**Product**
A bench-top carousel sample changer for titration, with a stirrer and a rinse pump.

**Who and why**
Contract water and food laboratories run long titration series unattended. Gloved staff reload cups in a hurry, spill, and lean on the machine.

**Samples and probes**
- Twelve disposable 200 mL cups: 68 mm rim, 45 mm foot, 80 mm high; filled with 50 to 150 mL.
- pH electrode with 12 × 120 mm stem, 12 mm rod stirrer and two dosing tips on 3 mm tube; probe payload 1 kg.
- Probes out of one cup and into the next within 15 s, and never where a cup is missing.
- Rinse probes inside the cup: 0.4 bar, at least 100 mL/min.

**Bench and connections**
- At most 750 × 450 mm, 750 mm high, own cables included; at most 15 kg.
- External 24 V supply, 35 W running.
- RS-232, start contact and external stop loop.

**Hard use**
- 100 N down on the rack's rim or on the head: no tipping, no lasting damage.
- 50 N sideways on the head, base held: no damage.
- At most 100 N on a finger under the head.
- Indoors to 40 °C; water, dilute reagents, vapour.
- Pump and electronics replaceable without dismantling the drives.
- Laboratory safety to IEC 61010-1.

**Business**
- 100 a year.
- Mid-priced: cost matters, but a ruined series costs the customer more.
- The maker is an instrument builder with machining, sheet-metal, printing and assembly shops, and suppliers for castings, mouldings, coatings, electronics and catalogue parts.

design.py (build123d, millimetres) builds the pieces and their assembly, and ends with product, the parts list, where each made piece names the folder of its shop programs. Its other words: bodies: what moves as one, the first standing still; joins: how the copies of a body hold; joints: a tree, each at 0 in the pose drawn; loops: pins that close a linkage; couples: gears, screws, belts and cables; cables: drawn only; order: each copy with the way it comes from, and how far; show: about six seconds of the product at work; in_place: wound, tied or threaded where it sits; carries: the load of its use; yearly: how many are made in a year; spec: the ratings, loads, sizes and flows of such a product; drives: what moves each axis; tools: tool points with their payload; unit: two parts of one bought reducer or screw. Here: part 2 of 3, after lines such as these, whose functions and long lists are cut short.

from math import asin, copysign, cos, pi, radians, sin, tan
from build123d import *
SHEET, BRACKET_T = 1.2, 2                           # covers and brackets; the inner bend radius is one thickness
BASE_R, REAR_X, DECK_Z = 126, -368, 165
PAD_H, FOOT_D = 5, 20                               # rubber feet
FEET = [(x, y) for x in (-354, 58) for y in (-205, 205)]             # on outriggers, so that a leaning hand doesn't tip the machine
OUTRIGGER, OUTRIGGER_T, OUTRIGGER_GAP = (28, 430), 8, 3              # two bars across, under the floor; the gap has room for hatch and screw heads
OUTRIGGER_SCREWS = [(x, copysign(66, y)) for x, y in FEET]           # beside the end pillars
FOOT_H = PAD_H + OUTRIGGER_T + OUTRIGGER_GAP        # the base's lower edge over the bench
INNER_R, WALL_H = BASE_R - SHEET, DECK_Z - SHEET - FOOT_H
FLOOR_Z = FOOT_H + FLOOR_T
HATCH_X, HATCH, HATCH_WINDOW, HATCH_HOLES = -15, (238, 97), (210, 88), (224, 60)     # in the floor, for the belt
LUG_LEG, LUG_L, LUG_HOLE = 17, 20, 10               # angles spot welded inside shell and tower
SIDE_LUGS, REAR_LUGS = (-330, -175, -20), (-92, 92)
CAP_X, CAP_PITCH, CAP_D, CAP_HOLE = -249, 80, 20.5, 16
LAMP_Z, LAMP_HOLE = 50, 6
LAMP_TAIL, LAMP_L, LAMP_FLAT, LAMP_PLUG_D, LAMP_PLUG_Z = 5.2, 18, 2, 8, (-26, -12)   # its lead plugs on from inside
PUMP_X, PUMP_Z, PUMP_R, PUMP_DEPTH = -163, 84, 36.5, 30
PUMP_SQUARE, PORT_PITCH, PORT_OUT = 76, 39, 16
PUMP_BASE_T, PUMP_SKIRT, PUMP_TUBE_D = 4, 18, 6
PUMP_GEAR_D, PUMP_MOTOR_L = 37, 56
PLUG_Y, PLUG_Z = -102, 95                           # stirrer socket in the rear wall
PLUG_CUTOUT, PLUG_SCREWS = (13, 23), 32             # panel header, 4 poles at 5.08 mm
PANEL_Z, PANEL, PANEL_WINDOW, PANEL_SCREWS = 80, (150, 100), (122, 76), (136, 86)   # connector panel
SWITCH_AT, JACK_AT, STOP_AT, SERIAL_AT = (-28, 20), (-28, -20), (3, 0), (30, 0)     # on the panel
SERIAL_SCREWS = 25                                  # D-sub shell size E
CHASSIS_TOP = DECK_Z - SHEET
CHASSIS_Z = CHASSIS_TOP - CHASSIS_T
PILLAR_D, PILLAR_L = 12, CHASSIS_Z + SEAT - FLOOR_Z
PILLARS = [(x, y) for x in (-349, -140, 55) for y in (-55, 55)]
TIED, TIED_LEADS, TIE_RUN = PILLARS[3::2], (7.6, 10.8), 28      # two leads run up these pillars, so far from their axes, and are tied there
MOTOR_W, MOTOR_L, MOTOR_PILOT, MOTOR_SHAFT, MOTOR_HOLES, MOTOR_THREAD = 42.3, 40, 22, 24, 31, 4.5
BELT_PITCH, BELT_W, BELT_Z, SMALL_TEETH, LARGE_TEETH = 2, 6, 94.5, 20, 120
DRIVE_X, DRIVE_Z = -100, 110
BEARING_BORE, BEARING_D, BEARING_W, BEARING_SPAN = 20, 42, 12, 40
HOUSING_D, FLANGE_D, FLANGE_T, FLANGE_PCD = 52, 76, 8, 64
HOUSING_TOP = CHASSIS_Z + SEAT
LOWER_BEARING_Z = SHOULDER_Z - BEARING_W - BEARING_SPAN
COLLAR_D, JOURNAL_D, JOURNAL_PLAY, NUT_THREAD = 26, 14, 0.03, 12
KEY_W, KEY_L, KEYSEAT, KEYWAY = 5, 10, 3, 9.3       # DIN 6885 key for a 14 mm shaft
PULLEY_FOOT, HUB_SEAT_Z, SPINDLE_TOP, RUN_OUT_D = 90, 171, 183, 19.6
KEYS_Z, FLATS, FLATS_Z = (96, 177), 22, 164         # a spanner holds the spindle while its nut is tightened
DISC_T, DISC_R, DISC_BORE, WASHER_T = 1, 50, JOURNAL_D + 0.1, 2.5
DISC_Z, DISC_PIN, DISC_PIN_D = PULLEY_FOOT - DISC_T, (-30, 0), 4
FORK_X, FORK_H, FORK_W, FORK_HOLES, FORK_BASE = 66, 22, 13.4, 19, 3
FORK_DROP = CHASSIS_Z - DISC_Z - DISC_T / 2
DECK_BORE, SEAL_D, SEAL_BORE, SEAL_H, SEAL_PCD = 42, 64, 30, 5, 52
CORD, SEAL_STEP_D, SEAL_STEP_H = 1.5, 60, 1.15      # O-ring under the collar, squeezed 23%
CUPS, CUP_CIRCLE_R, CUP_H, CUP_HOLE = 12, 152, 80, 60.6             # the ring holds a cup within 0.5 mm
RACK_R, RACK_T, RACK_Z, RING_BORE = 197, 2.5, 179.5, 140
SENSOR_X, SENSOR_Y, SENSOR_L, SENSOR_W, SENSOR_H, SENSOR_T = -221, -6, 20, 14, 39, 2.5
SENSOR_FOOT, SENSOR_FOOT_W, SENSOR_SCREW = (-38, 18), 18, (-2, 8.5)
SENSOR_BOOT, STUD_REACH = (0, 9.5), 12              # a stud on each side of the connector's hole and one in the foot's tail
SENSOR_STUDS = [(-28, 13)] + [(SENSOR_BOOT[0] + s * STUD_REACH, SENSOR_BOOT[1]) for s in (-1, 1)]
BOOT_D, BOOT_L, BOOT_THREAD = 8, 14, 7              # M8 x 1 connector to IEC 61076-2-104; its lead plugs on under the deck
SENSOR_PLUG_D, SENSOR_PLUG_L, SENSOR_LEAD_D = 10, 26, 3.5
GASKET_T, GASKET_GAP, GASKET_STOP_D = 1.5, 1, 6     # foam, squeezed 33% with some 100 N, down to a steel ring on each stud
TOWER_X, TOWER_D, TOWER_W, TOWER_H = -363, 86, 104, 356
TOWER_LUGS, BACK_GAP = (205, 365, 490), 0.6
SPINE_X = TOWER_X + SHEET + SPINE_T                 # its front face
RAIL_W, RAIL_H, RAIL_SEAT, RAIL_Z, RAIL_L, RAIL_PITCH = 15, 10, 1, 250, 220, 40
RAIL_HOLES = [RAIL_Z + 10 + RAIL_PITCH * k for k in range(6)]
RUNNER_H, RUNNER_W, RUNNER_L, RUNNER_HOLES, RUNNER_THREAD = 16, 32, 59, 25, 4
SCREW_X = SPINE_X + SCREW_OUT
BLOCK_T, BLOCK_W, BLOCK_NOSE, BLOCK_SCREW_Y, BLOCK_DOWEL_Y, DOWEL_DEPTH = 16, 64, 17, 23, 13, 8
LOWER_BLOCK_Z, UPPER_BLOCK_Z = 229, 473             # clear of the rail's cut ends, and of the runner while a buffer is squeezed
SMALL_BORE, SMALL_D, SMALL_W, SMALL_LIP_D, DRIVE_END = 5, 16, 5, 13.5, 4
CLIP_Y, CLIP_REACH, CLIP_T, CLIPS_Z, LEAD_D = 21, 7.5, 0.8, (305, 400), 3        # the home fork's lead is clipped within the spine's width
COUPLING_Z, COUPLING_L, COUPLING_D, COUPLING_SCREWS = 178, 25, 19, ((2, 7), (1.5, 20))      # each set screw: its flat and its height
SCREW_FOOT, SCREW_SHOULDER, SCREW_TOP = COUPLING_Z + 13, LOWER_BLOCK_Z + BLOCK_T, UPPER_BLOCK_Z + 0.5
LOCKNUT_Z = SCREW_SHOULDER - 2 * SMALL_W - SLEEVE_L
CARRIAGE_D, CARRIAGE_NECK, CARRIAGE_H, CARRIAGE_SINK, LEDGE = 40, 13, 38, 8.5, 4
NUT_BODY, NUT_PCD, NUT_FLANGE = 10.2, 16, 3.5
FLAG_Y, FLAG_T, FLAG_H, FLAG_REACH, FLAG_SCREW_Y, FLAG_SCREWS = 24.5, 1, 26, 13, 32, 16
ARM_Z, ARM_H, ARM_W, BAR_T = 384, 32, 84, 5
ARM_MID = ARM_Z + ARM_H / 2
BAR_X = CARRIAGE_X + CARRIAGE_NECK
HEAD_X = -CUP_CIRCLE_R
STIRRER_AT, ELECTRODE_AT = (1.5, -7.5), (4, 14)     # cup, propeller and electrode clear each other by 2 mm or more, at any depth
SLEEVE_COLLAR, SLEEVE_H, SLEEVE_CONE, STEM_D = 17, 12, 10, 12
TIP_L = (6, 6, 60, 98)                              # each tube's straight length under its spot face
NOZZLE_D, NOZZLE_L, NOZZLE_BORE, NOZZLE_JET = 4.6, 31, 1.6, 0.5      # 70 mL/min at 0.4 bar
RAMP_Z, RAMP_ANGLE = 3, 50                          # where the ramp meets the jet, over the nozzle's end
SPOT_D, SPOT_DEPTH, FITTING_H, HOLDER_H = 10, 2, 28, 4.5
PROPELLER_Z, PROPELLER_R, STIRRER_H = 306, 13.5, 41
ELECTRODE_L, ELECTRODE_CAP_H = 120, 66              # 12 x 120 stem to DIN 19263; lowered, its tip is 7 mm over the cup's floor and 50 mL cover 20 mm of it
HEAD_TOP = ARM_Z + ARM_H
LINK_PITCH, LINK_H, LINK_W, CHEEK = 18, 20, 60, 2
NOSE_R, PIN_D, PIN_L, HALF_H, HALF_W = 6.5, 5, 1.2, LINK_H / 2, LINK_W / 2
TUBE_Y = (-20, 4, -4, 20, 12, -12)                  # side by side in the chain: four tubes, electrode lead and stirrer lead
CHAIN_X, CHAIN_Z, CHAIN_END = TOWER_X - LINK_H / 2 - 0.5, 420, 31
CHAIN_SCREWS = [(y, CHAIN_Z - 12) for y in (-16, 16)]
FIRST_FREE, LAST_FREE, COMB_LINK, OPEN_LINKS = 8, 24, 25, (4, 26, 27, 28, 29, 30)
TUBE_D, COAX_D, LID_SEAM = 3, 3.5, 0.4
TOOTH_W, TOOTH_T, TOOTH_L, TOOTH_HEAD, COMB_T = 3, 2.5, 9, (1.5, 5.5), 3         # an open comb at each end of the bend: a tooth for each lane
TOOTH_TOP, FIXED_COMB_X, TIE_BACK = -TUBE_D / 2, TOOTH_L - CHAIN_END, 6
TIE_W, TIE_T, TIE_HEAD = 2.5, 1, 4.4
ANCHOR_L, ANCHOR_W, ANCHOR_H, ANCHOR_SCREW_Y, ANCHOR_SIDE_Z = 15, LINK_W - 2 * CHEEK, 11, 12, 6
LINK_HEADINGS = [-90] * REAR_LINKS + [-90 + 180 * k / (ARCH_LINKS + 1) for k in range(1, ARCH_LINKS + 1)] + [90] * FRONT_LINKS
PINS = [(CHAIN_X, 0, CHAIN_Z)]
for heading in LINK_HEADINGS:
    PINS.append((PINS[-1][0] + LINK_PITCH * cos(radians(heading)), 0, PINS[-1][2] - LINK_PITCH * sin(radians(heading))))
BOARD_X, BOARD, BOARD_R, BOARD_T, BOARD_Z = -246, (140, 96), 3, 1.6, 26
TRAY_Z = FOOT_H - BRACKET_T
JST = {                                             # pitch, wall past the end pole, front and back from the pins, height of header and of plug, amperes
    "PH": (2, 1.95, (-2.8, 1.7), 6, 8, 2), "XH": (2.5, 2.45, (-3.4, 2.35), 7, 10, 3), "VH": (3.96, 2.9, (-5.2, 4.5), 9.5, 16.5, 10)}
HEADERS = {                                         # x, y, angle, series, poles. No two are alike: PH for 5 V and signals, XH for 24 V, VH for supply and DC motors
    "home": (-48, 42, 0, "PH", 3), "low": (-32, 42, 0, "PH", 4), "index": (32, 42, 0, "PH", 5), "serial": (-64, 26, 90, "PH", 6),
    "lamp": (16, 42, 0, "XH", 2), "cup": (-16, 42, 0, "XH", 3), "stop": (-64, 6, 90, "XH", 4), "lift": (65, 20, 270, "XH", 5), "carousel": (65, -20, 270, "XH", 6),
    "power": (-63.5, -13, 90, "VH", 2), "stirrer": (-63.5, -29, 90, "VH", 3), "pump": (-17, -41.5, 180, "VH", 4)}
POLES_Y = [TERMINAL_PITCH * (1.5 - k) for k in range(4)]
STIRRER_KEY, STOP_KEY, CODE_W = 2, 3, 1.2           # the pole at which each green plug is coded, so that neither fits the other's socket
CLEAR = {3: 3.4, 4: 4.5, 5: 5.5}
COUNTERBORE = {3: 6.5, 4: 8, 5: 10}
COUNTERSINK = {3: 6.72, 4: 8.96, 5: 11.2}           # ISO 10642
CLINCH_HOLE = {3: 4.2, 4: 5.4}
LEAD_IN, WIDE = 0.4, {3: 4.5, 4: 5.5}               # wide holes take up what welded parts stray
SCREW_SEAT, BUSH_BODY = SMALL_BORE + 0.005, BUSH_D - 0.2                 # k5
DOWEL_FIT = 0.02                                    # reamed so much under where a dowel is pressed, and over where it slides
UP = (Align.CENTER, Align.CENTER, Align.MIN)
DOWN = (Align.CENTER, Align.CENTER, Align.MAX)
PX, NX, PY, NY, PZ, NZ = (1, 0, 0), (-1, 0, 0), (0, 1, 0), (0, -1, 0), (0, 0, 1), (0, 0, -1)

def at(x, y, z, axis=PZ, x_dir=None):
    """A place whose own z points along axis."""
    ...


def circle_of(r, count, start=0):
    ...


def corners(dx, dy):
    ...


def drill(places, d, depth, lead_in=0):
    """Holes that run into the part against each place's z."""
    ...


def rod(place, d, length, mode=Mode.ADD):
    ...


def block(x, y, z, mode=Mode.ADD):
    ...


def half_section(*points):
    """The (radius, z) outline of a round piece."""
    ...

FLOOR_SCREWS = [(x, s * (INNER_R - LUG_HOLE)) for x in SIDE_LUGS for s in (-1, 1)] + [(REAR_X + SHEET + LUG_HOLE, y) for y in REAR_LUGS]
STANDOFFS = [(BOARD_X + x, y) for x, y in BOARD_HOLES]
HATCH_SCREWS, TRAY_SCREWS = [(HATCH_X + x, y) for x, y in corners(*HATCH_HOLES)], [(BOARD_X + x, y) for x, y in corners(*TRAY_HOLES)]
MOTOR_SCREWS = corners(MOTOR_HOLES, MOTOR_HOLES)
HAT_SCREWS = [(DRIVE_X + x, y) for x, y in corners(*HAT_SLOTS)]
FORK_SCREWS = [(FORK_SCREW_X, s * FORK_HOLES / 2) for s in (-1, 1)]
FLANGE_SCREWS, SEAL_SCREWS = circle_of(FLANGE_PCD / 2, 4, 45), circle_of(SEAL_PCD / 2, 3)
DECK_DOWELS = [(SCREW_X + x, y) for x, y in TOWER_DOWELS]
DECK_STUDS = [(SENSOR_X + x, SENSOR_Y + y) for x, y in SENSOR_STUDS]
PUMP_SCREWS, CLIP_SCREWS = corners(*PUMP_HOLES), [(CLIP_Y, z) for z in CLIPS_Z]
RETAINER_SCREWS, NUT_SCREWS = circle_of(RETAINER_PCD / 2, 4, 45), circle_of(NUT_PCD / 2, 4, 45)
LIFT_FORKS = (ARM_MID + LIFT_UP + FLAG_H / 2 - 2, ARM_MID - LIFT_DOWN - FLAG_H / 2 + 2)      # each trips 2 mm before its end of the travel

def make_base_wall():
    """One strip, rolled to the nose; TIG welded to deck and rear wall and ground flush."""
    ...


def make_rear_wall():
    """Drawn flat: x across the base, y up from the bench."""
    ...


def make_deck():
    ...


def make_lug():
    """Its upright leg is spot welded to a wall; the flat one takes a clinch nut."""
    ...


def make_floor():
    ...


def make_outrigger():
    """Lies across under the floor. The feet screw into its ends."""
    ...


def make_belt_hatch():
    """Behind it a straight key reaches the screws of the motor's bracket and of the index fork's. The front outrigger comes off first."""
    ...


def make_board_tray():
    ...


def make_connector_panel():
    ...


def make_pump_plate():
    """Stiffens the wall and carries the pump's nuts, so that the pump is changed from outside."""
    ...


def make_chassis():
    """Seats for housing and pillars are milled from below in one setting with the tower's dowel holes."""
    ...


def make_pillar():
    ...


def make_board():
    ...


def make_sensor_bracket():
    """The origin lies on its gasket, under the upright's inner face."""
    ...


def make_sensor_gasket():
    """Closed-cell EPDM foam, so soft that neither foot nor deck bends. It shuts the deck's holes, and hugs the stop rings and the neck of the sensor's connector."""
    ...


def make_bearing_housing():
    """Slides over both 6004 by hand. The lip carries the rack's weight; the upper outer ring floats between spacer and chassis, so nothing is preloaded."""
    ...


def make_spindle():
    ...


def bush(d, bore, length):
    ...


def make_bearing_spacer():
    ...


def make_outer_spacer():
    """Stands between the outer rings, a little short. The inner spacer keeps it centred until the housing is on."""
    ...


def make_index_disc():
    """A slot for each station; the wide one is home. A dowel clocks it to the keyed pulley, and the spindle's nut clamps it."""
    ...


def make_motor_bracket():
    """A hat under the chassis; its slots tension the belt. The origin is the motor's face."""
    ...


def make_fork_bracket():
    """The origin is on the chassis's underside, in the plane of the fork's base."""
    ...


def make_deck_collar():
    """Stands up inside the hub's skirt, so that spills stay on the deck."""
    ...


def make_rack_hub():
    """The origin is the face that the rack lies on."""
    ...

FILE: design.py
# ---------------------------------------------------------------- bought units

def make_stepper_stator():
    """NEMA 17; the shaft leaves along +z and the lead's socket points to +x."""
    with BuildPart() as stator:
        Box(MOTOR_W, MOTOR_W, MOTOR_L, align=DOWN)
        chamfer(stator.edges().filter_by(Axis.Z), 4)
        rod(at(0, 0, 0), MOTOR_PILOT, 2)
        block((20, 27), (-8, 8), (-MOTOR_L, -MOTOR_L + 9))
        drill([at(0, 0, 2)], 5.06, MOTOR_L)
        drill([at(0, 0, -8)], 22.4, 24)
        drill([at(x, y, 0) for x, y in MOTOR_SCREWS], 3, MOTOR_THREAD)
    return stator.part


def make_stepper_rotor():
    with BuildPart() as rotor:
        rod(at(0, 0, -MOTOR_L + 2.5), 5, MOTOR_L - 2.5 + MOTOR_SHAFT)
        rod(at(0, 0, -31.9), 22, 23.8)
        block((2, 3), (-3, 3), (4, MOTOR_SHAFT), Mode.SUBTRACT)
    return rotor.part


def pulley_r(teeth):
    return teeth * BELT_PITCH / (2 * pi) - 0.254    # GT2: the tips lie inside the pitch line


def toothed(teeth):
    with BuildSketch(Plane.XY.offset(-BELT_W / 2 - 0.5)) as wheel:
        Circle(pulley_r(teeth))
        with PolarLocations(pulley_r(teeth) - 0.2, teeth):
            Circle(0.55, mode=Mode.SUBTRACT)
    return wheel.sketch


def make_motor_pulley():
    with BuildPart() as pulley:
        extrude(toothed(SMALL_TEETH), BELT_W + 1)
        rod(at(0, 0, 3.5), 16, 8.5)
        rod(at(0, 0, -3.5, NZ), 16, 1.5)
        drill([at(0, 0, 12)], 5, 17)
        drill([at(8, 0, 8, PX)], 4, 8)
    return pulley.part


def make_spindle_pulley():
    top, foot = LOWER_BEARING_Z - BELT_Z, PULLEY_FOOT - BELT_Z
    with BuildPart() as pulley:
        extrude(toothed(LARGE_TEETH), BELT_W + 1)
        for s in (-1, 1):
            rod(at(0, 0, 3.5 * s, (0, 0, s)), 80, 1)
        rod(at(0, 0, 0), COLLAR_D, top)
        drill([at(0, 0, top)], JOURNAL_D, top - foot, LEAD_IN)
        block((0, KEYWAY), (-KEY_W / 2, KEY_W / 2), (foot, top), Mode.SUBTRACT)
        drill([at(*DISC_PIN, foot, NZ)], DISC_PIN_D - DOWEL_FIT, top - foot, LEAD_IN)
    return pulley.part


def make_belt():
    large, small = pulley_r(LARGE_TEETH), pulley_r(SMALL_TEETH)
    lean = asin((large - small) / -DRIVE_X)
    with BuildPart() as belt:
        with BuildSketch():
            for grow, mode in ((0.6, Mode.ADD), (0, Mode.SUBTRACT)):
                a, b = [[(x - (r + grow) * sin(lean), s * (r + grow) * cos(lean)) for s in (-1, 1)] for x, r in ((0, large), (DRIVE_X, small))]
                with BuildLine():
                    ThreePointArc(a[0], (large + grow, 0), a[1])
                    Line(a[1], b[1])
                    ThreePointArc(b[1], (DRIVE_X - small - grow, 0), b[0])
                    Line(b[0], a[0])
                make_face(mode=mode)
        extrude(amount=BELT_W / 2, both=True)
    return belt.part


def make_key():
    with BuildPart() as key:
        with BuildSketch():
            SlotOverall(KEY_L, KEY_W, rotation=90)
        extrude(amount=KEY_W)
    return key.part


def make_fork():
    """Optical fork; what it senses passes along x."""
    with BuildPart() as fork:
        Box(FORK_HOLES + 7, FORK_W, FORK_BASE, align=UP)
        Box(7, FORK_W, FORK_H, align=UP)
        block((-4, 4), (-2.5, 2.5), (FORK_H - 9, FORK_H), Mode.SUBTRACT)
        drill([at(s * FORK_HOLES / 2, 0, FORK_BASE) for s in (-1, 1)], CLEAR[3], FORK_BASE)
    return fork.part


def make_rail():
    """MGN15, along y."""
    with BuildPart() as rail:
        block((-RAIL_W / 2, RAIL_W / 2), (0, RAIL_L), (0, RAIL_H))
        for s in (-1, 1):
            block((s * 6.3, s * 8), (0, RAIL_L), (5.5, 8), Mode.SUBTRACT)
        holes = [at(0, z - RAIL_Z, RAIL_H) for z in RAIL_HOLES]
        drill(holes, 3.5, RAIL_H)
        drill(holes, 6, 4.5)
    return rail.part


def make_runner():
    with BuildPart() as runner:
        length = (-RUNNER_L / 2, RUNNER_L / 2)
        block((-RUNNER_W / 2, RUNNER_W / 2), length, (4, RUNNER_H))
        block((-RAIL_W / 2 - 0.03, RAIL_W / 2 + 0.03), length, (0, RAIL_H + 0.03), Mode.SUBTRACT)
        for s in (-1, 1):
            block((s * 6.33, s * 8), length, (5.53, 7.97))
        drill([at(x, y, RUNNER_H) for x, y in corners(RUNNER_HOLES, RUNNER_HOLES)], 3, RUNNER_THREAD)
    return runner.part


def make_lead_screw():
    """Tr8x4 with machined ends; z is the height over the bench."""
    with BuildPart() as screw:
        rod(at(0, 0, SCREW_FOOT), DRIVE_END, LOCKNUT_Z - SCREW_FOOT)
        rod(at(0, 0, LOCKNUT_Z - 8), SMALL_BORE, 10)
        rod(at(0, 0, LOCKNUT_Z + 2), SCREW_SEAT, SCREW_TOP + SMALL_W - 1 - LOCKNUT_Z)
        rod(at(0, 0, SCREW_SHOULDER), 8, SCREW_TOP - SCREW_SHOULDER)
        block((COUPLING_SCREWS[1][0], 3), (-3, 3), (SCREW_FOOT, SCREW_FOOT + 12), Mode.SUBTRACT)
    return screw.part


def make_lead_nut():
    with BuildPart() as nut:
        rod(at(0, 0, 0), 22, NUT_FLANGE)
        rod(at(0, 0, 0, NZ), NUT_BODY, 12)
        drill([at(0, 0, NUT_FLANGE)], 8.1, 20)
        drill([at(x, y, NUT_FLANGE) for x, y in NUT_SCREWS], CLEAR[3], NUT_FLANGE)
    return nut.part


def make_coupling():
    with BuildPart() as coupling:
        Cylinder(COUPLING_D / 2, COUPLING_L, align=UP)
        drill([at(0, 0, COUPLING_L)], DRIVE_END, COUPLING_L)
        drill([at(0, 0, 0, NZ)], 5, COUPLING_L / 2)
        drill([at(COUPLING_D / 2, 0, z, PX) for flat, z in COUPLING_SCREWS], 4, COUPLING_D / 2)
        for z, s in ((11, 1), (13, -1), (15, 1)):
            block((-5 * s, 10 * s), (-10, 10), (z, z + 0.6), Mode.SUBTRACT)
    return coupling.part


def rubber_stud(d, h, thread, length):
    with BuildPart() as pad:
        Cylinder(d / 2, h, align=UP)
        fillet(pad.edges().group_by(Axis.Z)[-1], 1.5)
        Cylinder(thread / 2, length, align=DOWN)
    return pad.part


def make_lead_clip():
    """The origin is under its screw; the lead runs along y."""
    r = LEAD_D / 2 + CLIP_T
    with BuildPart() as clip:
        block((-4, CLIP_REACH), (-4, 4), (0, 2 * CLIP_T))
        rod(at(CLIP_REACH, -4, r, PY), 2 * r, 8)
        drill([at(CLIP_REACH, 4, r, PY)], LEAD_D, 8)
        drill([at(0, 0, 2 * CLIP_T)], CLEAR[3], 2 * CLIP_T)
    return clip.part


def make_cable_tie():
    """Drawn tight round a pillar and its two leads."""
    big, small, far = PILLAR_D / 2, LEAD_D / 2, TIED_LEADS[1]
    lean = asin((big - small) / far)
    with BuildPart() as tie:
        with BuildSketch():
            for grow, mode in ((TIE_T, Mode.ADD), (0, Mode.SUBTRACT)):
                Circle(big + grow, mode=mode)
                with Locations((0, far)):
                    Circle(small + grow, mode=mode)
                Polygon(*[(s * (r + grow) * cos(lean), y + (r + grow) * sin(lean)) for s, r, y in ((1, big, 0), (1, small, far), (-1, small, far), (-1, big, 0))], align=None, mode=mode)
        extrude(amount=TIE_W / 2, both=True)
        block((-TIE_HEAD / 2, TIE_HEAD / 2), (-big - 4, -big - 0.3), (-TIE_HEAD / 2, TIE_HEAD / 2))
    return tie.part


def comb_tie(d):
    """Drawn tight round a tooth and the tube or lead of that diameter on it, which runs along x."""
    middle = TOOTH_TOP + d / 2
    with BuildPart() as tie:
        with BuildSketch(Plane.YZ):
            for grow, mode in ((TIE_T, Mode.ADD), (0, Mode.SUBTRACT)):
                foot, half, r = TOOTH_TOP - TOOTH_T - grow, TOOTH_W / 2 + grow, d / 2 + grow
                with BuildLine():
                    Polyline((-r, middle), (-half, foot), (half, foot), (r, middle))
                    ThreePointArc((r, middle), (0, middle + r), (-r, middle))
                make_face(mode=mode)
        extrude(amount=TIE_W / 2, both=True)
        block((-TIE_HEAD / 2, TIE_HEAD / 2), (-TIE_HEAD / 2, TIE_HEAD / 2), (TOOTH_TOP + d + 0.3, TOOTH_TOP + d + 4))
    return tie.part


def make_cup():
    with BuildPart() as cup:
        revolve(half_section((0, 0), (22.5, 0), (24, 13.5), (27.8, 13.5), (31.6, CUP_H - 5), (32.4, CUP_H - 2.5), (34, CUP_H - 1), (34, CUP_H), (32.8, CUP_H),
                             (31.6, CUP_H - 2), (30.8, CUP_H - 5), (27, 14.3), (23.3, 14.3), (21.8, 1), (0, 1)), Axis.Z)
        with PolarLocations(23.6, 8, 22.5):
            Box(1.8, 1, 13.6, align=UP)
    return cup.part


def make_stirrer_body():
    """The origin is the shoulder that sits on the sleeve."""
    with BuildPart() as body:
        revolve(half_section((0, -32), (STEM_D / 2, -32), (STEM_D / 2, 0), (7.5, 0), (7.5, 20), (6, STIRRER_H), (0, STIRRER_H)), Axis.Z)
        fillet(body.edges().group_by(Axis.Z)[-1], 1)
        drill([at(0, 0, -32, NZ)], 4.06, 40)
        drill([at(0, 0, 8, NZ)], 9, 14)
    return body.part


def make_stirrer_shaft():
    tip = PROPELLER_Z - HEAD_TOP - SLEEVE_H
    with BuildPart() as shaft:
        rod(at(0, 0, tip + 2), 4, 10 - tip)
        rod(at(0, 0, tip + 10), 8, -32.5 - tip - 10)
        rod(at(0, 0, 8.1), 8.6, 13.8)
        block((1.5, 3), (-3, 3), (tip, tip + 10), Mode.SUBTRACT)
    return shaft.part


def make_propeller():
    with BuildPart() as propeller:
        tip = PROPELLER_R - 0.7                     # the leaning blade's corner sweeps PROPELLER_R
        for turn in (-15, 165):
            with BuildSketch(Plane(Rot(0, 0, turn) * Rot(70, 0, 0))):
                with BuildLine():
                    ThreePointArc((2, 0.5), (9, 3.3), (tip, 10))
                    ThreePointArc((tip, 10), (11.7, 11.8), (9.5, 12))
                    Polyline((9.5, 12), (2, 8.5), (2, 0.5))
                make_face()
            extrude(amount=0.8, both=True)
        Cylinder(4, 10, align=UP)
        drill([at(0, 0, 10)], 3.98, 8)
        block((1.5, 3), (-2, 2), (2, 10))
    return propeller.part


def make_electrode_stem():
    """The origin is the shoulder of its cap."""
    with BuildPart() as stem:
        Cylinder(STEM_D / 2, ELECTRODE_L, align=DOWN)
        fillet(stem.edges().group_by(Axis.Z)[0], 5)
        rod(at(0, 0, 0), 8, 10)
    return stem.part


def make_electrode_cap():
    top = ELECTRODE_CAP_H
    with BuildPart() as cap:
        revolve(half_section((4, 0), (6.8, 0), (6.8, 6), (5, 24), (4.6, top - 12), (3.2, top - 12), (3, top), (0, top), (0, 10), (4, 10)), Axis.Z)
    return cap.part


def make_tube_fitting():
    with BuildPart() as fitting:
        revolve(half_section((1.6, -8), (3, -8), (3, 0), (4, 0), (4, 10), (3.2, 11), (3.2, 15), (4.2, 16), (5, FITTING_H - 1), (4.4, FITTING_H), (1.6, FITTING_H)), Axis.Z)
        with Locations((0, 0, SPOT_DEPTH)):
            add(hex_nut(6, 8.5, 7))
        with Locations((0, 0, 18)), PolarLocations(5.3, 8):                     # flutes of its nut
            Cylinder(0.9, FITTING_H - 18, align=UP, mode=Mode.SUBTRACT)
    return fitting.part


def make_spray_nozzle():
    """Its fan leaves toward +x. The stem is turned to face the probes, and the fitting's nut locks it."""
    ramp, r = RAMP_Z - NOZZLE_L, NOZZLE_D / 2
    fall, roof = 1 / tan(radians(RAMP_ANGLE)), RAMP_Z - NOZZLE_L + NOZZLE_JET
    with BuildPart() as nozzle:
        Cylinder(r, NOZZLE_L, align=DOWN)
        chamfer(nozzle.edges().group_by(Axis.Z)[0], LEAD_IN)
        drill([at(0, 0, 0)], 3.2, TIP_L[0])
        add(make_tube_fitting())
        with BuildSketch(Plane.XZ):
            Polygon((-NOZZLE_JET / fall, roof), (r, ramp - r * fall), (r, roof), align=None)
        extrude(amount=r, both=True, mode=Mode.SUBTRACT)
        drill([at(0, 0, 0)], NOZZLE_BORE, -roof - 1)
        drill([at(0, 0, 0)], NOZZLE_JET, -roof)
    return nozzle.part


def make_tip_holder():
    """A low bush that grips the burette's tip upright."""
    with BuildPart() as holder:
        add(hex_nut(5, 8, HOLDER_H))
        rod(at(0, 0, HOLDER_H, NZ), 6, HOLDER_H + 8)
        drill([at(0, 0, HOLDER_H)], 3, HOLDER_H + 8, LEAD_IN)
    return holder.part


def make_cup_sensor():
    """Looks along +x at the foot of the cup. It shares its bracket's origin."""
    t = SENSOR_T
    with BuildPart() as sensor:
        block((-SENSOR_L / 2 + 1, SENSOR_L / 2 + 1), (0, SENSOR_W), (t, SENSOR_H - 0.5))
        chamfer(sensor.edges().filter_by(Axis.X).group_by(Axis.Z)[0].sort_by(Axis.Y)[0], t)
        fillet(sensor.edges().filter_by(Axis.Y).group_by(Axis.Z)[-1], 2)
        rod(at(2, SENSOR_W / 2, SENSOR_H - 1), 4.5, 3)          # sensitivity knob
        rod(at(*SENSOR_BOOT, t, NZ), BOOT_D, BOOT_L)
        drill([at(SENSOR_L / 2 + 1, SENSOR_W / 2, z, PX) for z in (23, 31)], 6, 0.6)
        drill([at(SENSOR_SCREW[0], 0, SENSOR_SCREW[1], NY)], 3, 8)
    return sensor.part


def make_sensor_plug():
    """Moulded round its lead, which runs up to the sensor's contacts. The origin is the end of the sensor's connector."""
    with BuildPart() as plug:
        r, foot = SENSOR_PLUG_D / 2, BOOT_THREAD - SENSOR_PLUG_L
        revolve(half_section((0, foot), (r - 2, foot), (r - 0.5, foot + 8), (r - 0.5, -2), (r, -2), (r, BOOT_THREAD), (0, BOOT_THREAD)), Axis.Z)
        drill([at(0, 0, BOOT_THREAD)], BOOT_D, BOOT_THREAD)
        drill([at(0, 0, 0)], SENSOR_LEAD_D, -foot)
    return plug.part


def cushion(r, z):
    """A section of the pump's head: fuller than a circle, and flatter on the side of the ports."""
    points = []
    for k in range(24):
        c, s = cos(radians(15 * k)), sin(radians(15 * k))
        points.append((copysign(abs(c) ** 0.77, c) * r * (1 if c > 0 else 0.95), copysign(abs(s) ** 0.77, s) * r))
    with BuildSketch(Plane.XY.offset(z)) as section:
        with BuildLine():
            Spline(*points, periodic=True)
        make_face()
    return section.sketch


def make_pump_motor():
    """Gear motor and back plate; z = 0 is the wall's outer face."""
    with BuildPart() as motor:
        extrude(cushion(PUMP_R + 0.5, 0), PUMP_BASE_T, dir=PZ)
        rod(at(0, 0, 0, NZ), PUMP_GEAR_D, 24)
        rod(at(0, 0, 0, NZ), 33, PUMP_MOTOR_L)
        block((PUMP_R - 3, PUMP_R + 3), (-10.5, 10.5), (0, PUMP_BASE_T))
        for s in (-1, 1):
            block((-42, -20), (s * (PORT_PITCH / 2 - 8), s * (PORT_PITCH / 2 + 8)), (0, PUMP_BASE_T))
            block((-41, -22), (s * PORT_PITCH / 2 - 2.8, s * PORT_PITCH / 2 + 2.8), (0, PORT_OUT - PUMP_TUBE_D / 2))    # the tube's saddle
            block((-11, -8), (s * 4, s * 4.6), (-PUMP_MOTOR_L - 4, -PUMP_MOTOR_L))
        drill([at(0, 0, PUMP_BASE_T)], 6.06, 16)
        drill([at(0, 0, -12)], 12, 4)
        drill([at(x, y, PUMP_BASE_T) for x, y in PUMP_SCREWS], CLEAR[3], PUMP_BASE_T)
    return motor.part


def make_pump_cover():
    """It unlatches and lifts off the tube; the pump's four screws lie under it."""
    base, half = PUMP_BASE_T, PORT_PITCH / 2
    with BuildPart() as cover:
        loft([cushion(r, z) for r, z in ((PUMP_R, base), (PUMP_R - 0.7, PUMP_SKIRT))])
        loft([cushion(r, z) for r, z in ((PUMP_R - 1.9, PUMP_SKIRT - 1), (PUMP_R - 2.3, 21), (PUMP_R - 3.7, 25), (PUMP_R - 7, PUMP_DEPTH - 1.5))])     # the crown steps in
        with BuildSketch(Plane.XY.offset(PUMP_DEPTH - 2)) as window:
            with BuildLine():
                ThreePointArc((2, -24), (26, 0), (2, 24))
                Line((2, 24), (-21, 20))
                ThreePointArc((-21, 20), (-23.5, 0), (-21, -20))
                Line((-21, -20), (2, -24))
            make_face()
            fillet(window.vertices().group_by(Axis.X)[0], 5)
        extrude(amount=2, dir=PZ)
        with BuildSketch(Plane.XY.offset(PUMP_DEPTH)):                          # the window lies inside a raised rim
            offset(window.sketch_local, -1.5)
        extrude(amount=-0.8, mode=Mode.SUBTRACT)
        block((PUMP_R - 4, PUMP_R + 2), (-10.5, 10.5), (base, 21))              # latch, with its finger ribs
        for z in (base + 1, 12, 18.5):
            block((PUMP_R, PUMP_R + 3), (-10.5, 10.5), (z, z + 1.5))
        for s in (-1, 1):
            rod(at(-20, s * half, PORT_OUT, NX), 14.4, 24)
            rod(at(-41.5, s * half, PORT_OUT, NX), 15.4, 2.5)
            block((-41, -20), (s * (half - 6), s * (half + 6)), (base, PORT_OUT))
            with BuildSketch(Plane.XY.offset(base)):                            # web from port to body
                Polygon(*[(-41, s * (half - 6)), (-32, s * 3), (-32, s * (half - 6))][::s], align=None)
            extrude(amount=8)
            block((-44, 0), (s * half - PUMP_TUBE_D / 2, s * half + PUMP_TUBE_D / 2), (base, PORT_OUT), Mode.SUBTRACT)
        drill([at(0, 0, base, NZ)], 49, 21)
        drill([at(-44, s * half, PORT_OUT, NX) for s in (-1, 1)], PUMP_TUBE_D, 44)
        drill([at(x, y, base, NZ) for x, y in PUMP_SCREWS], COUNTERBORE[3], 3.5)
    return cover.part


def make_pump_rotor():
    with BuildPart() as rotor:
        rod(at(0, 0, -15.9), 11.6, 3.8)
        rod(at(0, 0, -14), 6, 36)
        for z in (8, 21):
            rod(at(0, 0, z), 46, 2.5)
        for x, y in circle_of(11.3, 3):
            rod(at(x, y, 9), 10, 13)
        drill([at(x, y, 23.5) for x, y in circle_of(17, 3, 60)], 8, 2.5)
    return rotor.part


def make_pump_tube():
    r = PORT_PITCH / 2
    with BuildPart() as tube:
        with BuildLine(Plane.XY.offset(PORT_OUT)):
            Line((-44, r), (0, r))
            ThreePointArc((0, r), (r, 0), (0, -r))
            Line((0, -r), (-44, -r))
        with BuildSketch(Plane(at(-44, r, PORT_OUT, PX))):
            Circle(PUMP_TUBE_D / 2)
            Circle(2, mode=Mode.SUBTRACT)
        sweep()
        ends = [at(-44, s * r, PORT_OUT, NX) for s in (-1, 1)]
        with Locations(*ends):
            Cylinder(5, 4.5, align=UP)
            Cylinder(2.2, 12, align=UP)
        with Locations(*[e * Pos(0, 0, 11) for e in ends]):
            Cone(2.9, 2, 6, align=UP)
        drill([e * Pos(0, 0, 17) for e in ends], 3, 17)
    return tube.part


def make_wall_cap():
    with BuildPart() as cap:
        r = CAP_HOLE / 2
        with BuildSketch(Plane.XZ):
            with BuildLine():
                RadiusArc((0, 2.5), (CAP_D / 2, 0.6), 30)
                Polyline((CAP_D / 2, 0.6), (CAP_D / 2, 0), (r - 0.1, 0), (r - 0.1, -SHEET), (r + 0.35, -SHEET), (r - 0.5, -7), (r - 1.1, -7), (r - 1.1, 0.5), (0, 0.5), (0, 2.5))
            make_face()
        revolve(axis=Axis.Z)
        with PolarLocations(0, 2):
            Box(CAP_D, 3, 8, align=DOWN, mode=Mode.SUBTRACT)
        rod(at(0, 0, 0), CAP_D, 0.5)
    return cap.part


def make_lamp():
    with BuildPart() as lamp:
        r = LAMP_HOLE / 2
        revolve(half_section((0, 1.2), (2.5, 1), (3.6, 0.4), (3.6, 0), (r - 0.1, 0), (r - 0.1, -SHEET - 0.1), (r + 0.3, -SHEET - 0.1), (LAMP_TAIL / 2, -6), (LAMP_TAIL / 2, -LAMP_L), (0, -LAMP_L)), Axis.Z)
        block((LAMP_FLAT, r), (-r, r), (-LAMP_L, LAMP_PLUG_Z[1]), Mode.SUBTRACT)        # keys its plug
    return lamp.part


def make_lamp_plug():
    """It shares the lamp's origin."""
    foot, mouth = LAMP_PLUG_Z
    with BuildPart() as plug:
        rod(at(0, 0, foot), LAMP_PLUG_D, mouth - foot)
        drill([at(0, 0, mouth)], LAMP_TAIL, LAMP_L + mouth)
        block((LAMP_FLAT, LAMP_HOLE / 2), (-2, 2), (-LAMP_L, mouth))
    return plug.part


def code_key(pole, play, mode):
    y, half = POLES_Y[pole - 1], CODE_W / 2 + play
    block((3.3 - play, 4.3), (y - half, y + half), (-6, 3), mode)


def make_panel_header(key):
    """Pluggable terminal block, 5.08 mm; z = 0 is the panel's inner face and +z points out."""
    with BuildPart() as header:
        Box(PLUG_CUTOUT[0], PLUG_SCREWS + 7, 4, align=DOWN)
        block((-6.3, 6.3), (-11.3, 11.3), (-9, 3))
        block((-4.3, 4.3), (-10.3, 10.3), (-6, 3), Mode.SUBTRACT)
        code_key(key, 0, Mode.ADD)
        drill([at(0, s * PLUG_SCREWS / 2, 0) for s in (-1, 1)], 3, 4)
    return header.part


def make_panel_plug(key):
    with BuildPart() as plug:
        block((-4.3, 4.3), (-10.3, 10.3), (-6, 3))
        code_key(key, 0.1, Mode.SUBTRACT)
        block((-7.5, 7.5), (-10.2, 10.2), (3, 17))
        block((-7.5, 7.5), (-10.2, -4), (17, 19))
        drill([at(-7.5, y, 10, NX) for y in POLES_Y], 3.6, 2)
        drill([at(2, y, 19) for y in POLES_Y], 3, 7)
    return plug.part


def make_serial_socket():
    """D-sub, nine poles; z = 0 is the panel's inner face and +z points out."""
    with BuildPart() as socket:
        Box(12.5, 31, 3, align=DOWN)
        block((-5, 5), (-9, 9), (-9, 0))
        with BuildSketch() as shell:
            Trapezoid(17, 8, 80, rotation=90)
            fillet(shell.vertices(), 2)
        extrude(amount=6)
        drill([at(x, 2.77 * (k - (n - 1) / 2), 6) for x, n in ((1.4, 5), (-1.4, 4)) for k in range(n)], 1, 4)
        drill([at(0, s * SERIAL_SCREWS / 2, 0) for s in (-1, 1)], 3, 3)
    return socket.part


def make_jack_screw():
    """Holds the D-sub socket, and takes the 4-40 UNC screw of its plug."""
    with BuildPart() as screw:
        with BuildSketch():
            RegularPolygon(4.75 / 2, 6, major_radius=False)
        extrude(amount=4.8)
        Cylinder(1.5, 5, align=DOWN)
        drill([at(0, 0, 4.8)], 2.84, 4)
    return screw.part


def make_switch():
    with BuildPart() as switch:
        Box(21, 15, 2, align=UP)
        Box(19, 12.7, 11, align=DOWN)
        with BuildSketch(Plane.XZ):
            Polygon((-8, 2), (8, 2), (8, 5), (0, 3.1), (-8, 3.1), align=None)
        extrude(amount=5, both=True)
        for s in (-1, 1):
            block((s * 3.1, s * 3.9), (-2.4, 2.4), (-17, -11))
    return switch.part


def make_jack():
    with BuildPart() as jack:
        revolve(half_section((0, -13), (3.25, -13), (3.25, -8), (4, -8), (4, 0), (5, 0), (5, 2), (2.85, 2), (2.85, -7), (1, -7), (1, 0), (0, 0)), Axis.Z)
    return jack.part


def jst_header(name):
    """The origin is the middle of its row of pins; the slots key the plug."""
    series, poles = HEADERS[name][3:]
    pitch, end, (front, back), h = JST[series][:4]
    half = pitch * (poles - 1) / 2 + end
    with BuildPart() as header:
        block((-half, half), (front, back), (0, h))
        block((-half + 0.8, half - 0.8), (front + 0.8, back - 0.8), (2, h), Mode.SUBTRACT)
        for s in (-1, 1):
            block((s * (half - 3), s * (half - 2)), (back - 1, back), (3, h), Mode.SUBTRACT)
    return header.part


def jst_plug(name):
    series, poles = HEADERS[name][3:]
    pitch, end, (front, back), _, h = JST[series][:5]
    half = pitch * (poles - 1) / 2 + end
    with BuildPart() as plug:
        block((-half + 0.8, half - 0.8), (front + 0.8, back - 0.8), (2, h))
        block((-half, half), (front + 0.8, back - 0.8), (h - 1.2, h))
        for s in (-1, 1):
            block((s * (half - 2.9), s * (half - 2.1)), (back - 1, back - 0.15), (3.2, h))
    return plug.part

def outer_cheek(length, tail=True):
    """A round nose about the link's hole; the tail's inner corner is cut back, so that the chain bends one way."""
    with BuildSketch() as cheek:
        back = [(length - 3.5, -HALF_H), (length + 1, 0)] if tail else [(length, -HALF_H)]
        Polygon((1.6, -HALF_H), *back, (length + tail, HALF_H), (1.6, HALF_H), align=None)
        Circle(NOSE_R)
        if tail:
            with Locations((length, 0)):
                Circle(NOSE_R + 0.4, mode=Mode.SUBTRACT)
    return cheek.sketch


def inner_cheek(start, pin):
    with BuildSketch() as cheek:
        with Locations(((start + pin) / 2, 0)):
            Rectangle(pin - start, LINK_H)
        with Locations((pin, 0)):
            Circle(HALF_H)
        if start > 0:
            Circle(HALF_H + 0.2, mode=Mode.SUBTRACT)
    return cheek.sketch


def cheeks(outline, y0, y1):
    """The same side plate on both sides, y0 to y1 from the chain's middle."""
    for y in (-y0, y1):
        extrude(Plane.XZ.offset(-y) * outline, y1 - y0, dir=NY)


def pin_holes():
    drill([at(0, s * (HALF_W - CHEEK), 0, (0, -s, 0)) for s in (-1, 1)], PIN_D + 0.2, PIN_L + 0.2)


def make_chain_link(lid=True):
    """The origin is its hole; it runs along +x to its pins, and +z is the outside of the bend. Its lid snaps open, so a lead is laid in with its plug on."""
    face, room = HALF_W - CHEEK, HALF_W - 2 * CHEEK - 0.2
    outer, inner = outer_cheek(LINK_PITCH), inner_cheek(NOSE_R, LINK_PITCH)
    with BuildPart() as link:
        cheeks(outer, face, HALF_W)
        cheeks(inner, room, face - 0.2)
        cheeks(outer & inner, face - 0.2, face)
        for s in (-1, 1):
            rod(at(LINK_PITCH, s * room, 0, (0, s, 0)), PIN_D, face + PIN_L - room)
        pin_holes()
        block((NOSE_R, NOSE_R + 10), (-room, room), (-HALF_H, -HALF_H + 2))
        if lid:
            block((NOSE_R, NOSE_R + 15), (-room, room), (HALF_H - 2, HALF_H))
            for s in (-1, 1):
                block((NOSE_R, NOSE_R + 15), (s * (room - LID_SEAM), s * room), (HALF_H - LID_SEAM, HALF_H), Mode.SUBTRACT)
    return link.part


def tie_comb(x):
    """A web on the chain's floor, with teeth that point to -x; their heads keep the ties on. It is open to the outside of the bend."""
    tooth, (head_l, head_w) = (TOOTH_TOP - TOOTH_T, TOOTH_TOP), TOOTH_HEAD
    block((x, x + COMB_T), (min(TUBE_Y) - head_w / 2, max(TUBE_Y) + head_w / 2), (-HALF_H, TOOTH_TOP))
    for y in TUBE_Y:
        block((x - TOOTH_L, x), (y - TOOTH_W / 2, y + TOOTH_W / 2), tooth)
        block((x - TOOTH_L, x - TOOTH_L + head_l), (y - head_w / 2, y + head_w / 2), tooth)


def make_comb_link():
    """The first link that rides with the head: tubes and leads are tied to its comb before they fan out, so no pull reaches probes or tips."""
    with BuildPart() as link:
        add(make_chain_link(lid=False))
        tie_comb(NOSE_R)
    return link.part


def make_chain_fixed_end():
    """The origin is its pin. Tubes and electrode lead are laid on the teeth of its comb from outside, and tied there."""
    face, room = HALF_W - CHEEK, HALF_W - 2 * CHEEK - 0.2
    with BuildPart() as end:
        cheeks(inner_cheek(-CHAIN_END, 0), room, face - 0.2)
        for s in (-1, 1):
            block((-CHAIN_END, -NOSE_R - 0.4), (s * room, s * HALF_W), (-HALF_H, HALF_H))
            rod(at(0, s * room, 0, (0, s, 0)), PIN_D, face + PIN_L - room)
            block((-CHAIN_END, -24), (s * room, s * HALF_W), (HALF_H, HALF_H + 2))          # a step and a lug on each cheek
            block((-24, -18), (s * room, s * HALF_W), (HALF_H, HALF_H + 6))
        fillet(end.edges().filter_by(Axis.Y).group_by(Axis.Z)[-1], 2)
        block((FIXED_COMB_X, -4), (-room, room), (-HALF_H - 0.5, -HALF_H + 2))
        tie_comb(FIXED_COMB_X)
        drill([at(z - CHAIN_Z, y, -HALF_H + 2) for y, z in CHAIN_SCREWS], CLEAR[4], 2.5)
    return end.part


def make_chain_moving_end():
    length, face = PINS[-1][2] - HEAD_TOP, HALF_W - CHEEK
    with BuildPart() as end:
        cheeks(outer_cheek(length, False), face, HALF_W)
        for s in (-1, 1):                                                       # a boss over the pin and a rib over the screw
            rod(at(0, s * HALF_W, 0, (0, s, 0)), 9, 0.8)
            block((7, 9), (s * HALF_W, s * (HALF_W + 1.2)), (-HALF_H, HALF_H))
        pin_holes()
        block((11, length), (-face, face), (-HALF_H, -HALF_H + 2))
        drill([at(length - ANCHOR_SIDE_Z, HALF_W, 0, PY)], CLEAR[3], LINK_W)
    return end.part


def make_lead_connector():
    """Joins the grey cable to the stirrer's lead; its clip snaps over the lid of a link, whose origin it shares."""
    with BuildPart() as body:
        with BuildSketch(Plane.XZ.offset(24)):
            Polygon((-7, HALF_H), (23, HALF_H), (22, HALF_H + 14), (-3, HALF_H + 14), (-7, HALF_H + 6), align=None)
        extrude(amount=16, dir=PY)
        for edge, s in ((NOSE_R, -1), (NOSE_R + 15, 1)):
            with BuildSketch(Plane.XZ.offset(22)):
                Polygon((edge, HALF_H + 1), (edge, HALF_H - 2), (edge - 0.4 * s, HALF_H - 2), (edge + 0.3 * s, HALF_H - 4), (edge + s, HALF_H - 4), (edge + s, HALF_H + 1), align=None)
            extrude(amount=12, dir=PY)
    return body.part


# ---------------------------------------------------------------- standard parts

def hex_socket(z, across, depth):
    with BuildSketch(Plane.XY.offset(z)) as socket:
        RegularPolygon(across / 2, 6, major_radius=False)
    extrude(socket.sketch, -depth, mode=Mode.SUBTRACT)


def cap_screw(d, length):
    head, key = {3: (5.5, 2.5), 4: (7, 3), 5: (8.5, 4)}[d]
    with BuildPart() as screw:
        Cylinder(head / 2, d, align=UP)
        chamfer(screw.edges().group_by(Axis.Z)[-1], 0.1 * d)
        Cylinder(d / 2, length, align=DOWN)
        hex_socket(d, key, 0.55 * d)
    return screw.part


def button_screw(d, length):
    head, key = {3: (5.7, 2), 4: (7.6, 2.5), 5: (9.5, 3)}[d]
    with BuildPart() as screw:
        Cylinder(head / 2, 0.55 * d, align=UP)
        fillet(screw.edges().group_by(Axis.Z)[-1], 0.47 * d)
        Cylinder(d / 2, length, align=DOWN)
        hex_socket(0.55 * d, key, 0.35 * d)
    return screw.part


def flat_screw(d, length):
    with BuildPart() as screw:
        Cone(d / 2, COUNTERSINK[d] / 2, (COUNTERSINK[d] - d) / 2, align=DOWN)
        Cylinder(d / 2, length, align=DOWN)
        hex_socket(0, {3: 2, 4: 2.5, 5: 3}[d], 0.4 * d)
    return screw.part


def set_screw(d, length):
    with BuildPart() as screw:
        Cylinder(d / 2, length, align=DOWN)
        hex_socket(0, d / 2, d / 2)
    return screw.part


def hex_nut(d, across, h):
    with BuildPart() as nut:
        with BuildSketch():
            RegularPolygon(across / 2, 6, major_radius=False)
            Circle(d / 2, mode=Mode.SUBTRACT)
        extrude(amount=h)
    return nut.part


def lock_nut(d, across, h, overall):
    with BuildPart() as nut:
        add(hex_nut(d, across, h))
        with Locations((0, 0, h)):
            Cone(0.47 * across, 0.4 * across, overall - h, align=UP)
        drill([at(0, 0, overall)], d, overall)
    return nut.part


def clinch_nut(d):
    body, h = {3: (6.3, 1.5), 4: (7.9, 2)}[d]
    with BuildPart() as nut:
        Cylinder(body / 2, h, align=UP)
        Cylinder(CLINCH_HOLE[d] / 2, 0.9, align=DOWN)
        drill([at(0, 0, h)], d, h + 0.9)
    return nut.part


def o_ring(bore):
    with BuildPart() as ring:
        Torus((bore + CORD) / 2, CORD / 2)
    return ring.part


def dowel(d, length):
    with BuildPart() as pin:
        Cylinder(d / 2, length, align=UP)
        chamfer(pin.edges().filter_by(GeomType.CIRCLE), 0.1 * d)
    return pin.part


# ---------------------------------------------------------------- assembly

WALL = at(PUMP_X, -BASE_R, PUMP_Z, NY)              # the pump's axis on the wall's outer face
LAMP = at(BASE_R, 0, LAMP_Z, PX)
REAR = at(REAR_X, 0, 0, PX)                         # the rear wall, z inward
PANEL_PLACE = at(REAR_X - SHEET, 0, PANEL_Z, PX)
SPINE = at(SPINE_X, 0, 0, PX)
HEAD = at(HEAD_X, 0, ARM_Z)
CARRIAGE_TOP = ARM_Z - LEDGE + CARRIAGE_H
OVER = Rot(0, 180, 0)
LUGS = ([at(x, s * INNER_R, FLOOR_Z, PZ, (0, -s, 0)) for x in SIDE_LUGS for s in (-1, 1)] + [at(REAR_X + SHEET, y, FLOOR_Z) for y in REAR_LUGS]
        + [at(TOWER_X + SHEET, s * (TOWER_W / 2 - SHEET), z, PX, (0, -s, 0)) for s in (-1, 1) for z in TOWER_LUGS])
PANEL_HEADERS = [REAR * Pos(PLUG_Y, PLUG_Z, SHEET) * OVER, PANEL_PLACE * Pos(*STOP_AT, SHEET) * OVER]
SERIAL = PANEL_PLACE * Pos(*SERIAL_AT, SHEET) * OVER
FORKS = [at(FORK_X, 0, DISC_Z + DISC_T / 2, NX)] + [SPINE * Pos(FLAG_Y, z) * Rot(0, 0, 90) for z in LIFT_FORKS]
MOTORS = [at(DRIVE_X, 0, DRIVE_Z, NZ, NX), at(SCREW_X, 0, DECK_Z)]
BEARING_BLOCKS = [at(SCREW_X, 0, LOWER_BLOCK_Z), at(SCREW_X, 0, UPPER_BLOCK_Z + BLOCK_T, NZ)]
SMALL_BEARINGS = [at(SCREW_X, 0, z) for z in (SCREW_SHOULDER - 2 * SMALL_W, SCREW_SHOULDER - SMALL_W, SCREW_TOP)]
SPINDLE_BEARINGS = [at(0, 0, LOWER_BEARING_Z + k * BEARING_SPAN) for k in (0, 1)]
BARS = [at(BAR_X, s * ARM_W / 2, ARM_MID, (0, s, 0)) for s in (-1, 1)]
STIRRER, ELECTRODE = [HEAD * Pos(x, y, ARM_H + SLEEVE_H) for x, y in (STIRRER_AT, ELECTRODE_AT)]
SENSOR = at(SENSOR_X, SENSOR_Y, DECK_Z + GASKET_GAP)
SENSOR_PLUG = SENSOR * Pos(*SENSOR_BOOT, SENSOR_T - BOOT_L)
LINKS = {k + 1: Location(PINS[k], (0, heading, 0)) for k, heading in enumerate(LINK_HEADINGS)}
COMBS = [LINKS[1] * Pos(FIXED_COMB_X - TIE_BACK, 0), LINKS[COMB_LINK] * Pos(NOSE_R - TIE_BACK, 0)]       # in the plane of the ties
TIED_LANES = [TUBE_Y[:4], TUBE_Y[:4] + TUBE_Y[5:]]  # the four tubes; at the head's end the stirrer's lead too
ON_BOARD = {name: Location((BOARD_X + x, y, BOARD_Z + BOARD_T), (0, 0, angle)) for name, (x, y, angle, series, poles) in HEADERS.items()}


def many(piece, places):
    return [place * piece for place in places]


if __name__ == "__main__":
    assembly = Compound(children=[
        at(0, 0, FOOT_H) * make_floor(),  # Floor-1
        *many(rubber_stud(FOOT_D, PAD_H, 4, 8), [at(x, y, PAD_H, NZ) for x, y in FEET]),  # Foot
        *many(make_outrigger(), [at(x, 0, PAD_H) for x, y in FEET[::2]]),  # Outrigger
        *many(bush(10, CLEAR[4], OUTRIGGER_GAP), [at(x, y, FOOT_H - OUTRIGGER_GAP) for x, y in OUTRIGGER_SCREWS]),  # Outrigger spacer
        *many(flat_screw(4, 16), [at(x, y, PAD_H, NZ) for x, y in OUTRIGGER_SCREWS]),  # Outrigger screw
        *many(clinch_nut(4), [at(x, y, FLOOR_Z) for x, y in OUTRIGGER_SCREWS]),  # Outrigger nut
        *many(clinch_nut(3), [at(x, y, FLOOR_Z) for x, y in HATCH_SCREWS + TRAY_SCREWS]),  # Hatch nut
        at(HATCH_X, 0, FOOT_H - SHEET) * make_belt_hatch(),  # Belt hatch-1
        *many(button_screw(3, 8), [at(x, y, z, NZ) for points, z in ((HATCH_SCREWS, FOOT_H - SHEET), (TRAY_SCREWS, TRAY_Z)) for x, y in points]),  # Hatch screw
        at(BOARD_X, 0, TRAY_Z) * make_board_tray(),  # Board tray-1
        *many(bush(CLINCH_HOLE[3], 3, BOARD_Z - TRAY_Z), [at(x, y, TRAY_Z) for x, y in STANDOFFS]),  # Standoff
        at(BOARD_X, 0, BOARD_Z) * make_board(),  # Controller board-1
        *many(cap_screw(3, 6), [at(x, y, BOARD_Z + BOARD_T) for x, y in STANDOFFS]),  # Board screw
        ON_BOARD["home"] * jst_header("home"),  # Header PH3-1
        ON_BOARD["low"] * jst_header("low"),  # Header PH4-1
        ON_BOARD["index"] * jst_header("index"),  # Header PH5-1
        ON_BOARD["serial"] * jst_header("serial"),  # Header PH6-1
        ON_BOARD["lamp"] * jst_header("lamp"),  # Header XH2-1
        ON_BOARD["cup"] * jst_header("cup"),  # Header XH3-1
        ON_BOARD["stop"] * jst_header("stop"),  # Header XH4-1
        ON_BOARD["lift"] * jst_header("lift"),  # Header XH5-1
        ON_BOARD["carousel"] * jst_header("carousel"),  # Header XH6-1
        ON_BOARD["power"] * jst_header("power"),  # Header VH2-1
        ON_BOARD["stirrer"] * jst_header("stirrer"),  # Header VH3-1
        ON_BOARD["pump"] * jst_header("pump"),  # Header VH4-1
        ON_BOARD["home"] * jst_plug("home"),  # Plug PH3-1
        ON_BOARD["low"] * jst_plug("low"),  # Plug PH4-1
        ON_BOARD["index"] * jst_plug("index"),  # Plug PH5-1
        ON_BOARD["serial"] * jst_plug("serial"),  # Plug PH6-1
        ON_BOARD["lamp"] * jst_plug("lamp"),  # Plug XH2-1
        ON_BOARD["cup"] * jst_plug("cup"),  # Plug XH3-1
        ON_BOARD["stop"] * jst_plug("stop"),  # Plug XH4-1
        ON_BOARD["lift"] * jst_plug("lift"),  # Plug XH5-1
        ON_BOARD["carousel"] * jst_plug("carousel"),  # Plug XH6-1
        ON_BOARD["power"] * jst_plug("power"),  # Plug VH2-1
        ON_BOARD["stirrer"] * jst_plug("stirrer"),  # Plug VH3-1
        ON_BOARD["pump"] * jst_plug("pump"),  # Plug VH4-1
        *many(make_pillar(), [at(x, y, FLOOR_Z) for x, y in PILLARS]),  # Pillar
        *many(button_screw(5, 12), [at(x, y, FOOT_H, NZ) for x, y in PILLARS]),  # Pillar screw
        *many(make_cable_tie(), [at(x, y, LAMP_Z + TIE_RUN / 2) for x, y in TIED]),  # Cable tie
        at(0, 0, CHASSIS_Z) * make_chassis(),  # Chassis-1
        *many(flat_screw(5, 16), [at(x, y, CHASSIS_TOP) for x, y in PILLARS]),  # Chassis screw
        *many(dowel(5, 16), [at(x, y, CHASSIS_Z) for x, y in DECK_DOWELS]),  # Tower dowel

        at(0, 0, HOUSING_TOP) * make_bearing_housing(),  # Bearing housing-1
        *many(cap_screw(4, 14), [at(x, y, HOUSING_TOP - FLANGE_T, NZ) for x, y in FLANGE_SCREWS]),  # Housing screw
        *many(bush(BEARING_D, 27.1, BEARING_W), SPINDLE_BEARINGS),  # Spindle bearing outer
        *many(bush(27, BEARING_BORE, BEARING_W), SPINDLE_BEARINGS),  # Spindle bearing inner
        at(0, 0, 0) * make_spindle(),  # Spindle-1
        at(0, 0, LOWER_BEARING_Z + BEARING_W) * make_bearing_spacer(),  # Bearing spacer-1
        at(0, 0, LOWER_BEARING_Z + BEARING_W) * make_outer_spacer(),  # Outer spacer-1
        *many(make_key(), [at(JOURNAL_D / 2 - KEYSEAT, 0, z, PX) for z in KEYS_Z]),  # Key
        at(0, 0, BELT_Z) * make_spindle_pulley(),  # Spindle pulley-1
        at(0, 0, DISC_Z - WASHER_T, NZ) * lock_nut(NUT_THREAD, 18, 10.8, 14.4),  # Spindle nut-1
        at(0, 0, DISC_Z) * make_index_disc(),  # Index disc-1
        at(*DISC_PIN, DISC_Z - 1.5) * dowel(DISC_PIN_D, 10),  # Disc pin-1
        at(0, 0, DISC_Z - WASHER_T) * bush(28, 15, WASHER_T),  # Disc washer-1
        at(DRIVE_X, 0, DRIVE_Z) * make_motor_bracket(),  # Motor bracket-1
        *many(make_stepper_stator(), MOTORS),  # Stepper stator
        *many(make_stepper_rotor(), MOTORS),  # Stepper rotor
        *many(cap_screw(3, 6), [MOTORS[0] * Pos(x, y, BRACKET_T) for x, y in MOTOR_SCREWS]),  # Carousel motor screw
        at(DRIVE_X, 0, BELT_Z, PZ, NX) * make_motor_pulley(),  # Motor pulley-1
        at(0, 0, BELT_Z) * make_belt(),  # Belt-1
        *many(set_screw(4, 6), [at(DRIVE_X - 8, 0, BELT_Z + 8, NX)] + [at(SCREW_X + flat + 6, 0, COUPLING_Z + z, PX) for flat, z in COUPLING_SCREWS]),  # Set screw
        at(FORK_X, 0, CHASSIS_Z) * make_fork_bracket(),  # Fork bracket-1
        *many(clinch_nut(3), [at(FORK_X + BRACKET_T, y, CHASSIS_Z - FORK_DROP, PX) for x, y in FORK_SCREWS]),  # Fork nut
        *many(cap_screw(4, 8), [at(x, y, CHASSIS_Z - BRACKET_T, NZ) for x, y in HAT_SCREWS + FORK_SCREWS]),  # Bracket screw
        *many(make_fork(), FORKS),  # Optical fork
        *many(cap_screw(3, 8), [f * Pos(s * FORK_HOLES / 2, 0, FORK_BASE) for f in FORKS for s in (-1, 1)]),  # Fork screw

        at(0, 0, FOOT_H) * make_base_wall(),  # Base wall-1
        REAR * make_rear_wall(),  # Rear wall-1
        at(0, 0, CHASSIS_TOP) * make_deck(),  # Deck-1
        *many(make_lug(), LUGS),  # Lug
        *many(clinch_nut(4), [lug * Pos(LUG_HOLE, 0, SHEET) for lug in LUGS]),  # Lug nut
        *many(button_screw(4, 8), [at(x, y, FOOT_H, NZ) for x, y in FLOOR_SCREWS]),  # Floor screw
        *many(make_wall_cap(), [at(CAP_X, -BASE_R, PUMP_Z + s * CAP_PITCH / 2, NY) for s in (-1, 1)]),  # Wall cap
        LAMP * make_lamp(),  # Power lamp-1
        LAMP * make_lamp_plug(),  # Lamp plug-1
        WALL * Pos(0, 0, -SHEET - BRACKET_T) * make_pump_plate(),  # Pump plate-1
        *many(clinch_nut(4), [WALL * Pos(x, y, -SHEET - BRACKET_T) * OVER for x, y in corners(PUMP_SQUARE, PUMP_SQUARE)]),  # Pump plate nut
        *many(cap_screw(4, 8), [WALL * Pos(x, y) for x, y in corners(PUMP_SQUARE, PUMP_SQUARE)]),  # Pump plate screw
        WALL * make_pump_motor(),  # Pump motor-1
        WALL * make_pump_cover(),  # Pump cover-1
        WALL * make_pump_rotor(),  # Pump rotor-1
        WALL * make_pump_tube(),  # Pump tube-1
        *many(clinch_nut(3), [WALL * Pos(x, y, -SHEET - BRACKET_T) * OVER for x, y in PUMP_SCREWS]),  # Pump nut
        *many(cap_screw(3, 10), [WALL * Pos(x, y, PUMP_BASE_T) for x, y in PUMP_SCREWS]),  # Pump screw
        SENSOR * make_sensor_bracket(),  # Sensor bracket-1
        SENSOR * Pos(0, 0, -(GASKET_T + GASKET_GAP) / 2) * make_sensor_gasket(),  # Sensor gasket-1
        *many(dowel(3, 10), [SENSOR * at(x, y, SENSOR_T, NZ) for x, y in SENSOR_STUDS]),  # Sensor stud
        *many(bush(GASKET_STOP_D, 3.05, GASKET_GAP), [at(x, y, DECK_Z) for x, y in DECK_STUDS]),  # Gasket stop
        *many(lock_nut(3, 5.5, 2.4, 4), [at(x, y, CHASSIS_TOP, NZ) for x, y in DECK_STUDS]),  # Sensor nut
        SENSOR * make_cup_sensor(),  # Cup sensor-1
        SENSOR_PLUG * make_sensor_plug(),  # Sensor plug-1
        SENSOR * at(SENSOR_SCREW[0], -SENSOR_T, SENSOR_SCREW[1], NY) * button_screw(3, 10),  # Sensor screw-1
        PANEL_PLACE * make_connector_panel(),  # Connector panel-1
        *many(clinch_nut(3), [REAR * Pos(x, PANEL_Z + y, SHEET) for x, y in corners(*PANEL_SCREWS)]),  # Panel nut
        *many(button_screw(3, 6), [PANEL_PLACE * Pos(x, y) * OVER for x, y in corners(*PANEL_SCREWS)]),  # Panel screw
        PANEL_HEADERS[0] * make_panel_header(STIRRER_KEY),  # Terminal header-1
        PANEL_HEADERS[0] * make_panel_plug(STIRRER_KEY),  # Terminal plug-1
        PANEL_HEADERS[1] * make_panel_header(STOP_KEY),  # Stop header-1
        PANEL_HEADERS[1] * make_panel_plug(STOP_KEY),  # Stop plug-1
        SERIAL * make_serial_socket(),  # Serial socket-1
        *many(button_screw(3, 6), [p * Pos(0, s * PLUG_SCREWS / 2, SHEET) for p in PANEL_HEADERS for s in (-1, 1)]),  # Socket screw
        *many(make_jack_screw(), [SERIAL * Pos(0, s * SERIAL_SCREWS / 2, SHEET) for s in (-1, 1)]),  # Jack screw
        PANEL_PLACE * Pos(*SWITCH_AT) * OVER * make_switch(),  # Power switch-1
        PANEL_PLACE * Pos(*JACK_AT) * OVER * make_jack(),  # Supply socket-1
        PANEL_PLACE * Pos(*JACK_AT, SHEET) * hex_nut(8, 13, 4),  # Supply socket nut-1

        at(0, 0, DECK_Z) * make_deck_collar(),  # Deck collar-1
        at(0, 0, DECK_Z + SEAL_STEP_H / 2) * o_ring(SEAL_STEP_D),  # Collar ring-1
        *many(flat_screw(3, 12), [at(x, y, DECK_Z + SEAL_H) for x, y in SEAL_SCREWS]),  # Collar screw
        at(0, 0, RACK_Z) * make_rack_hub(),  # Rack hub-1
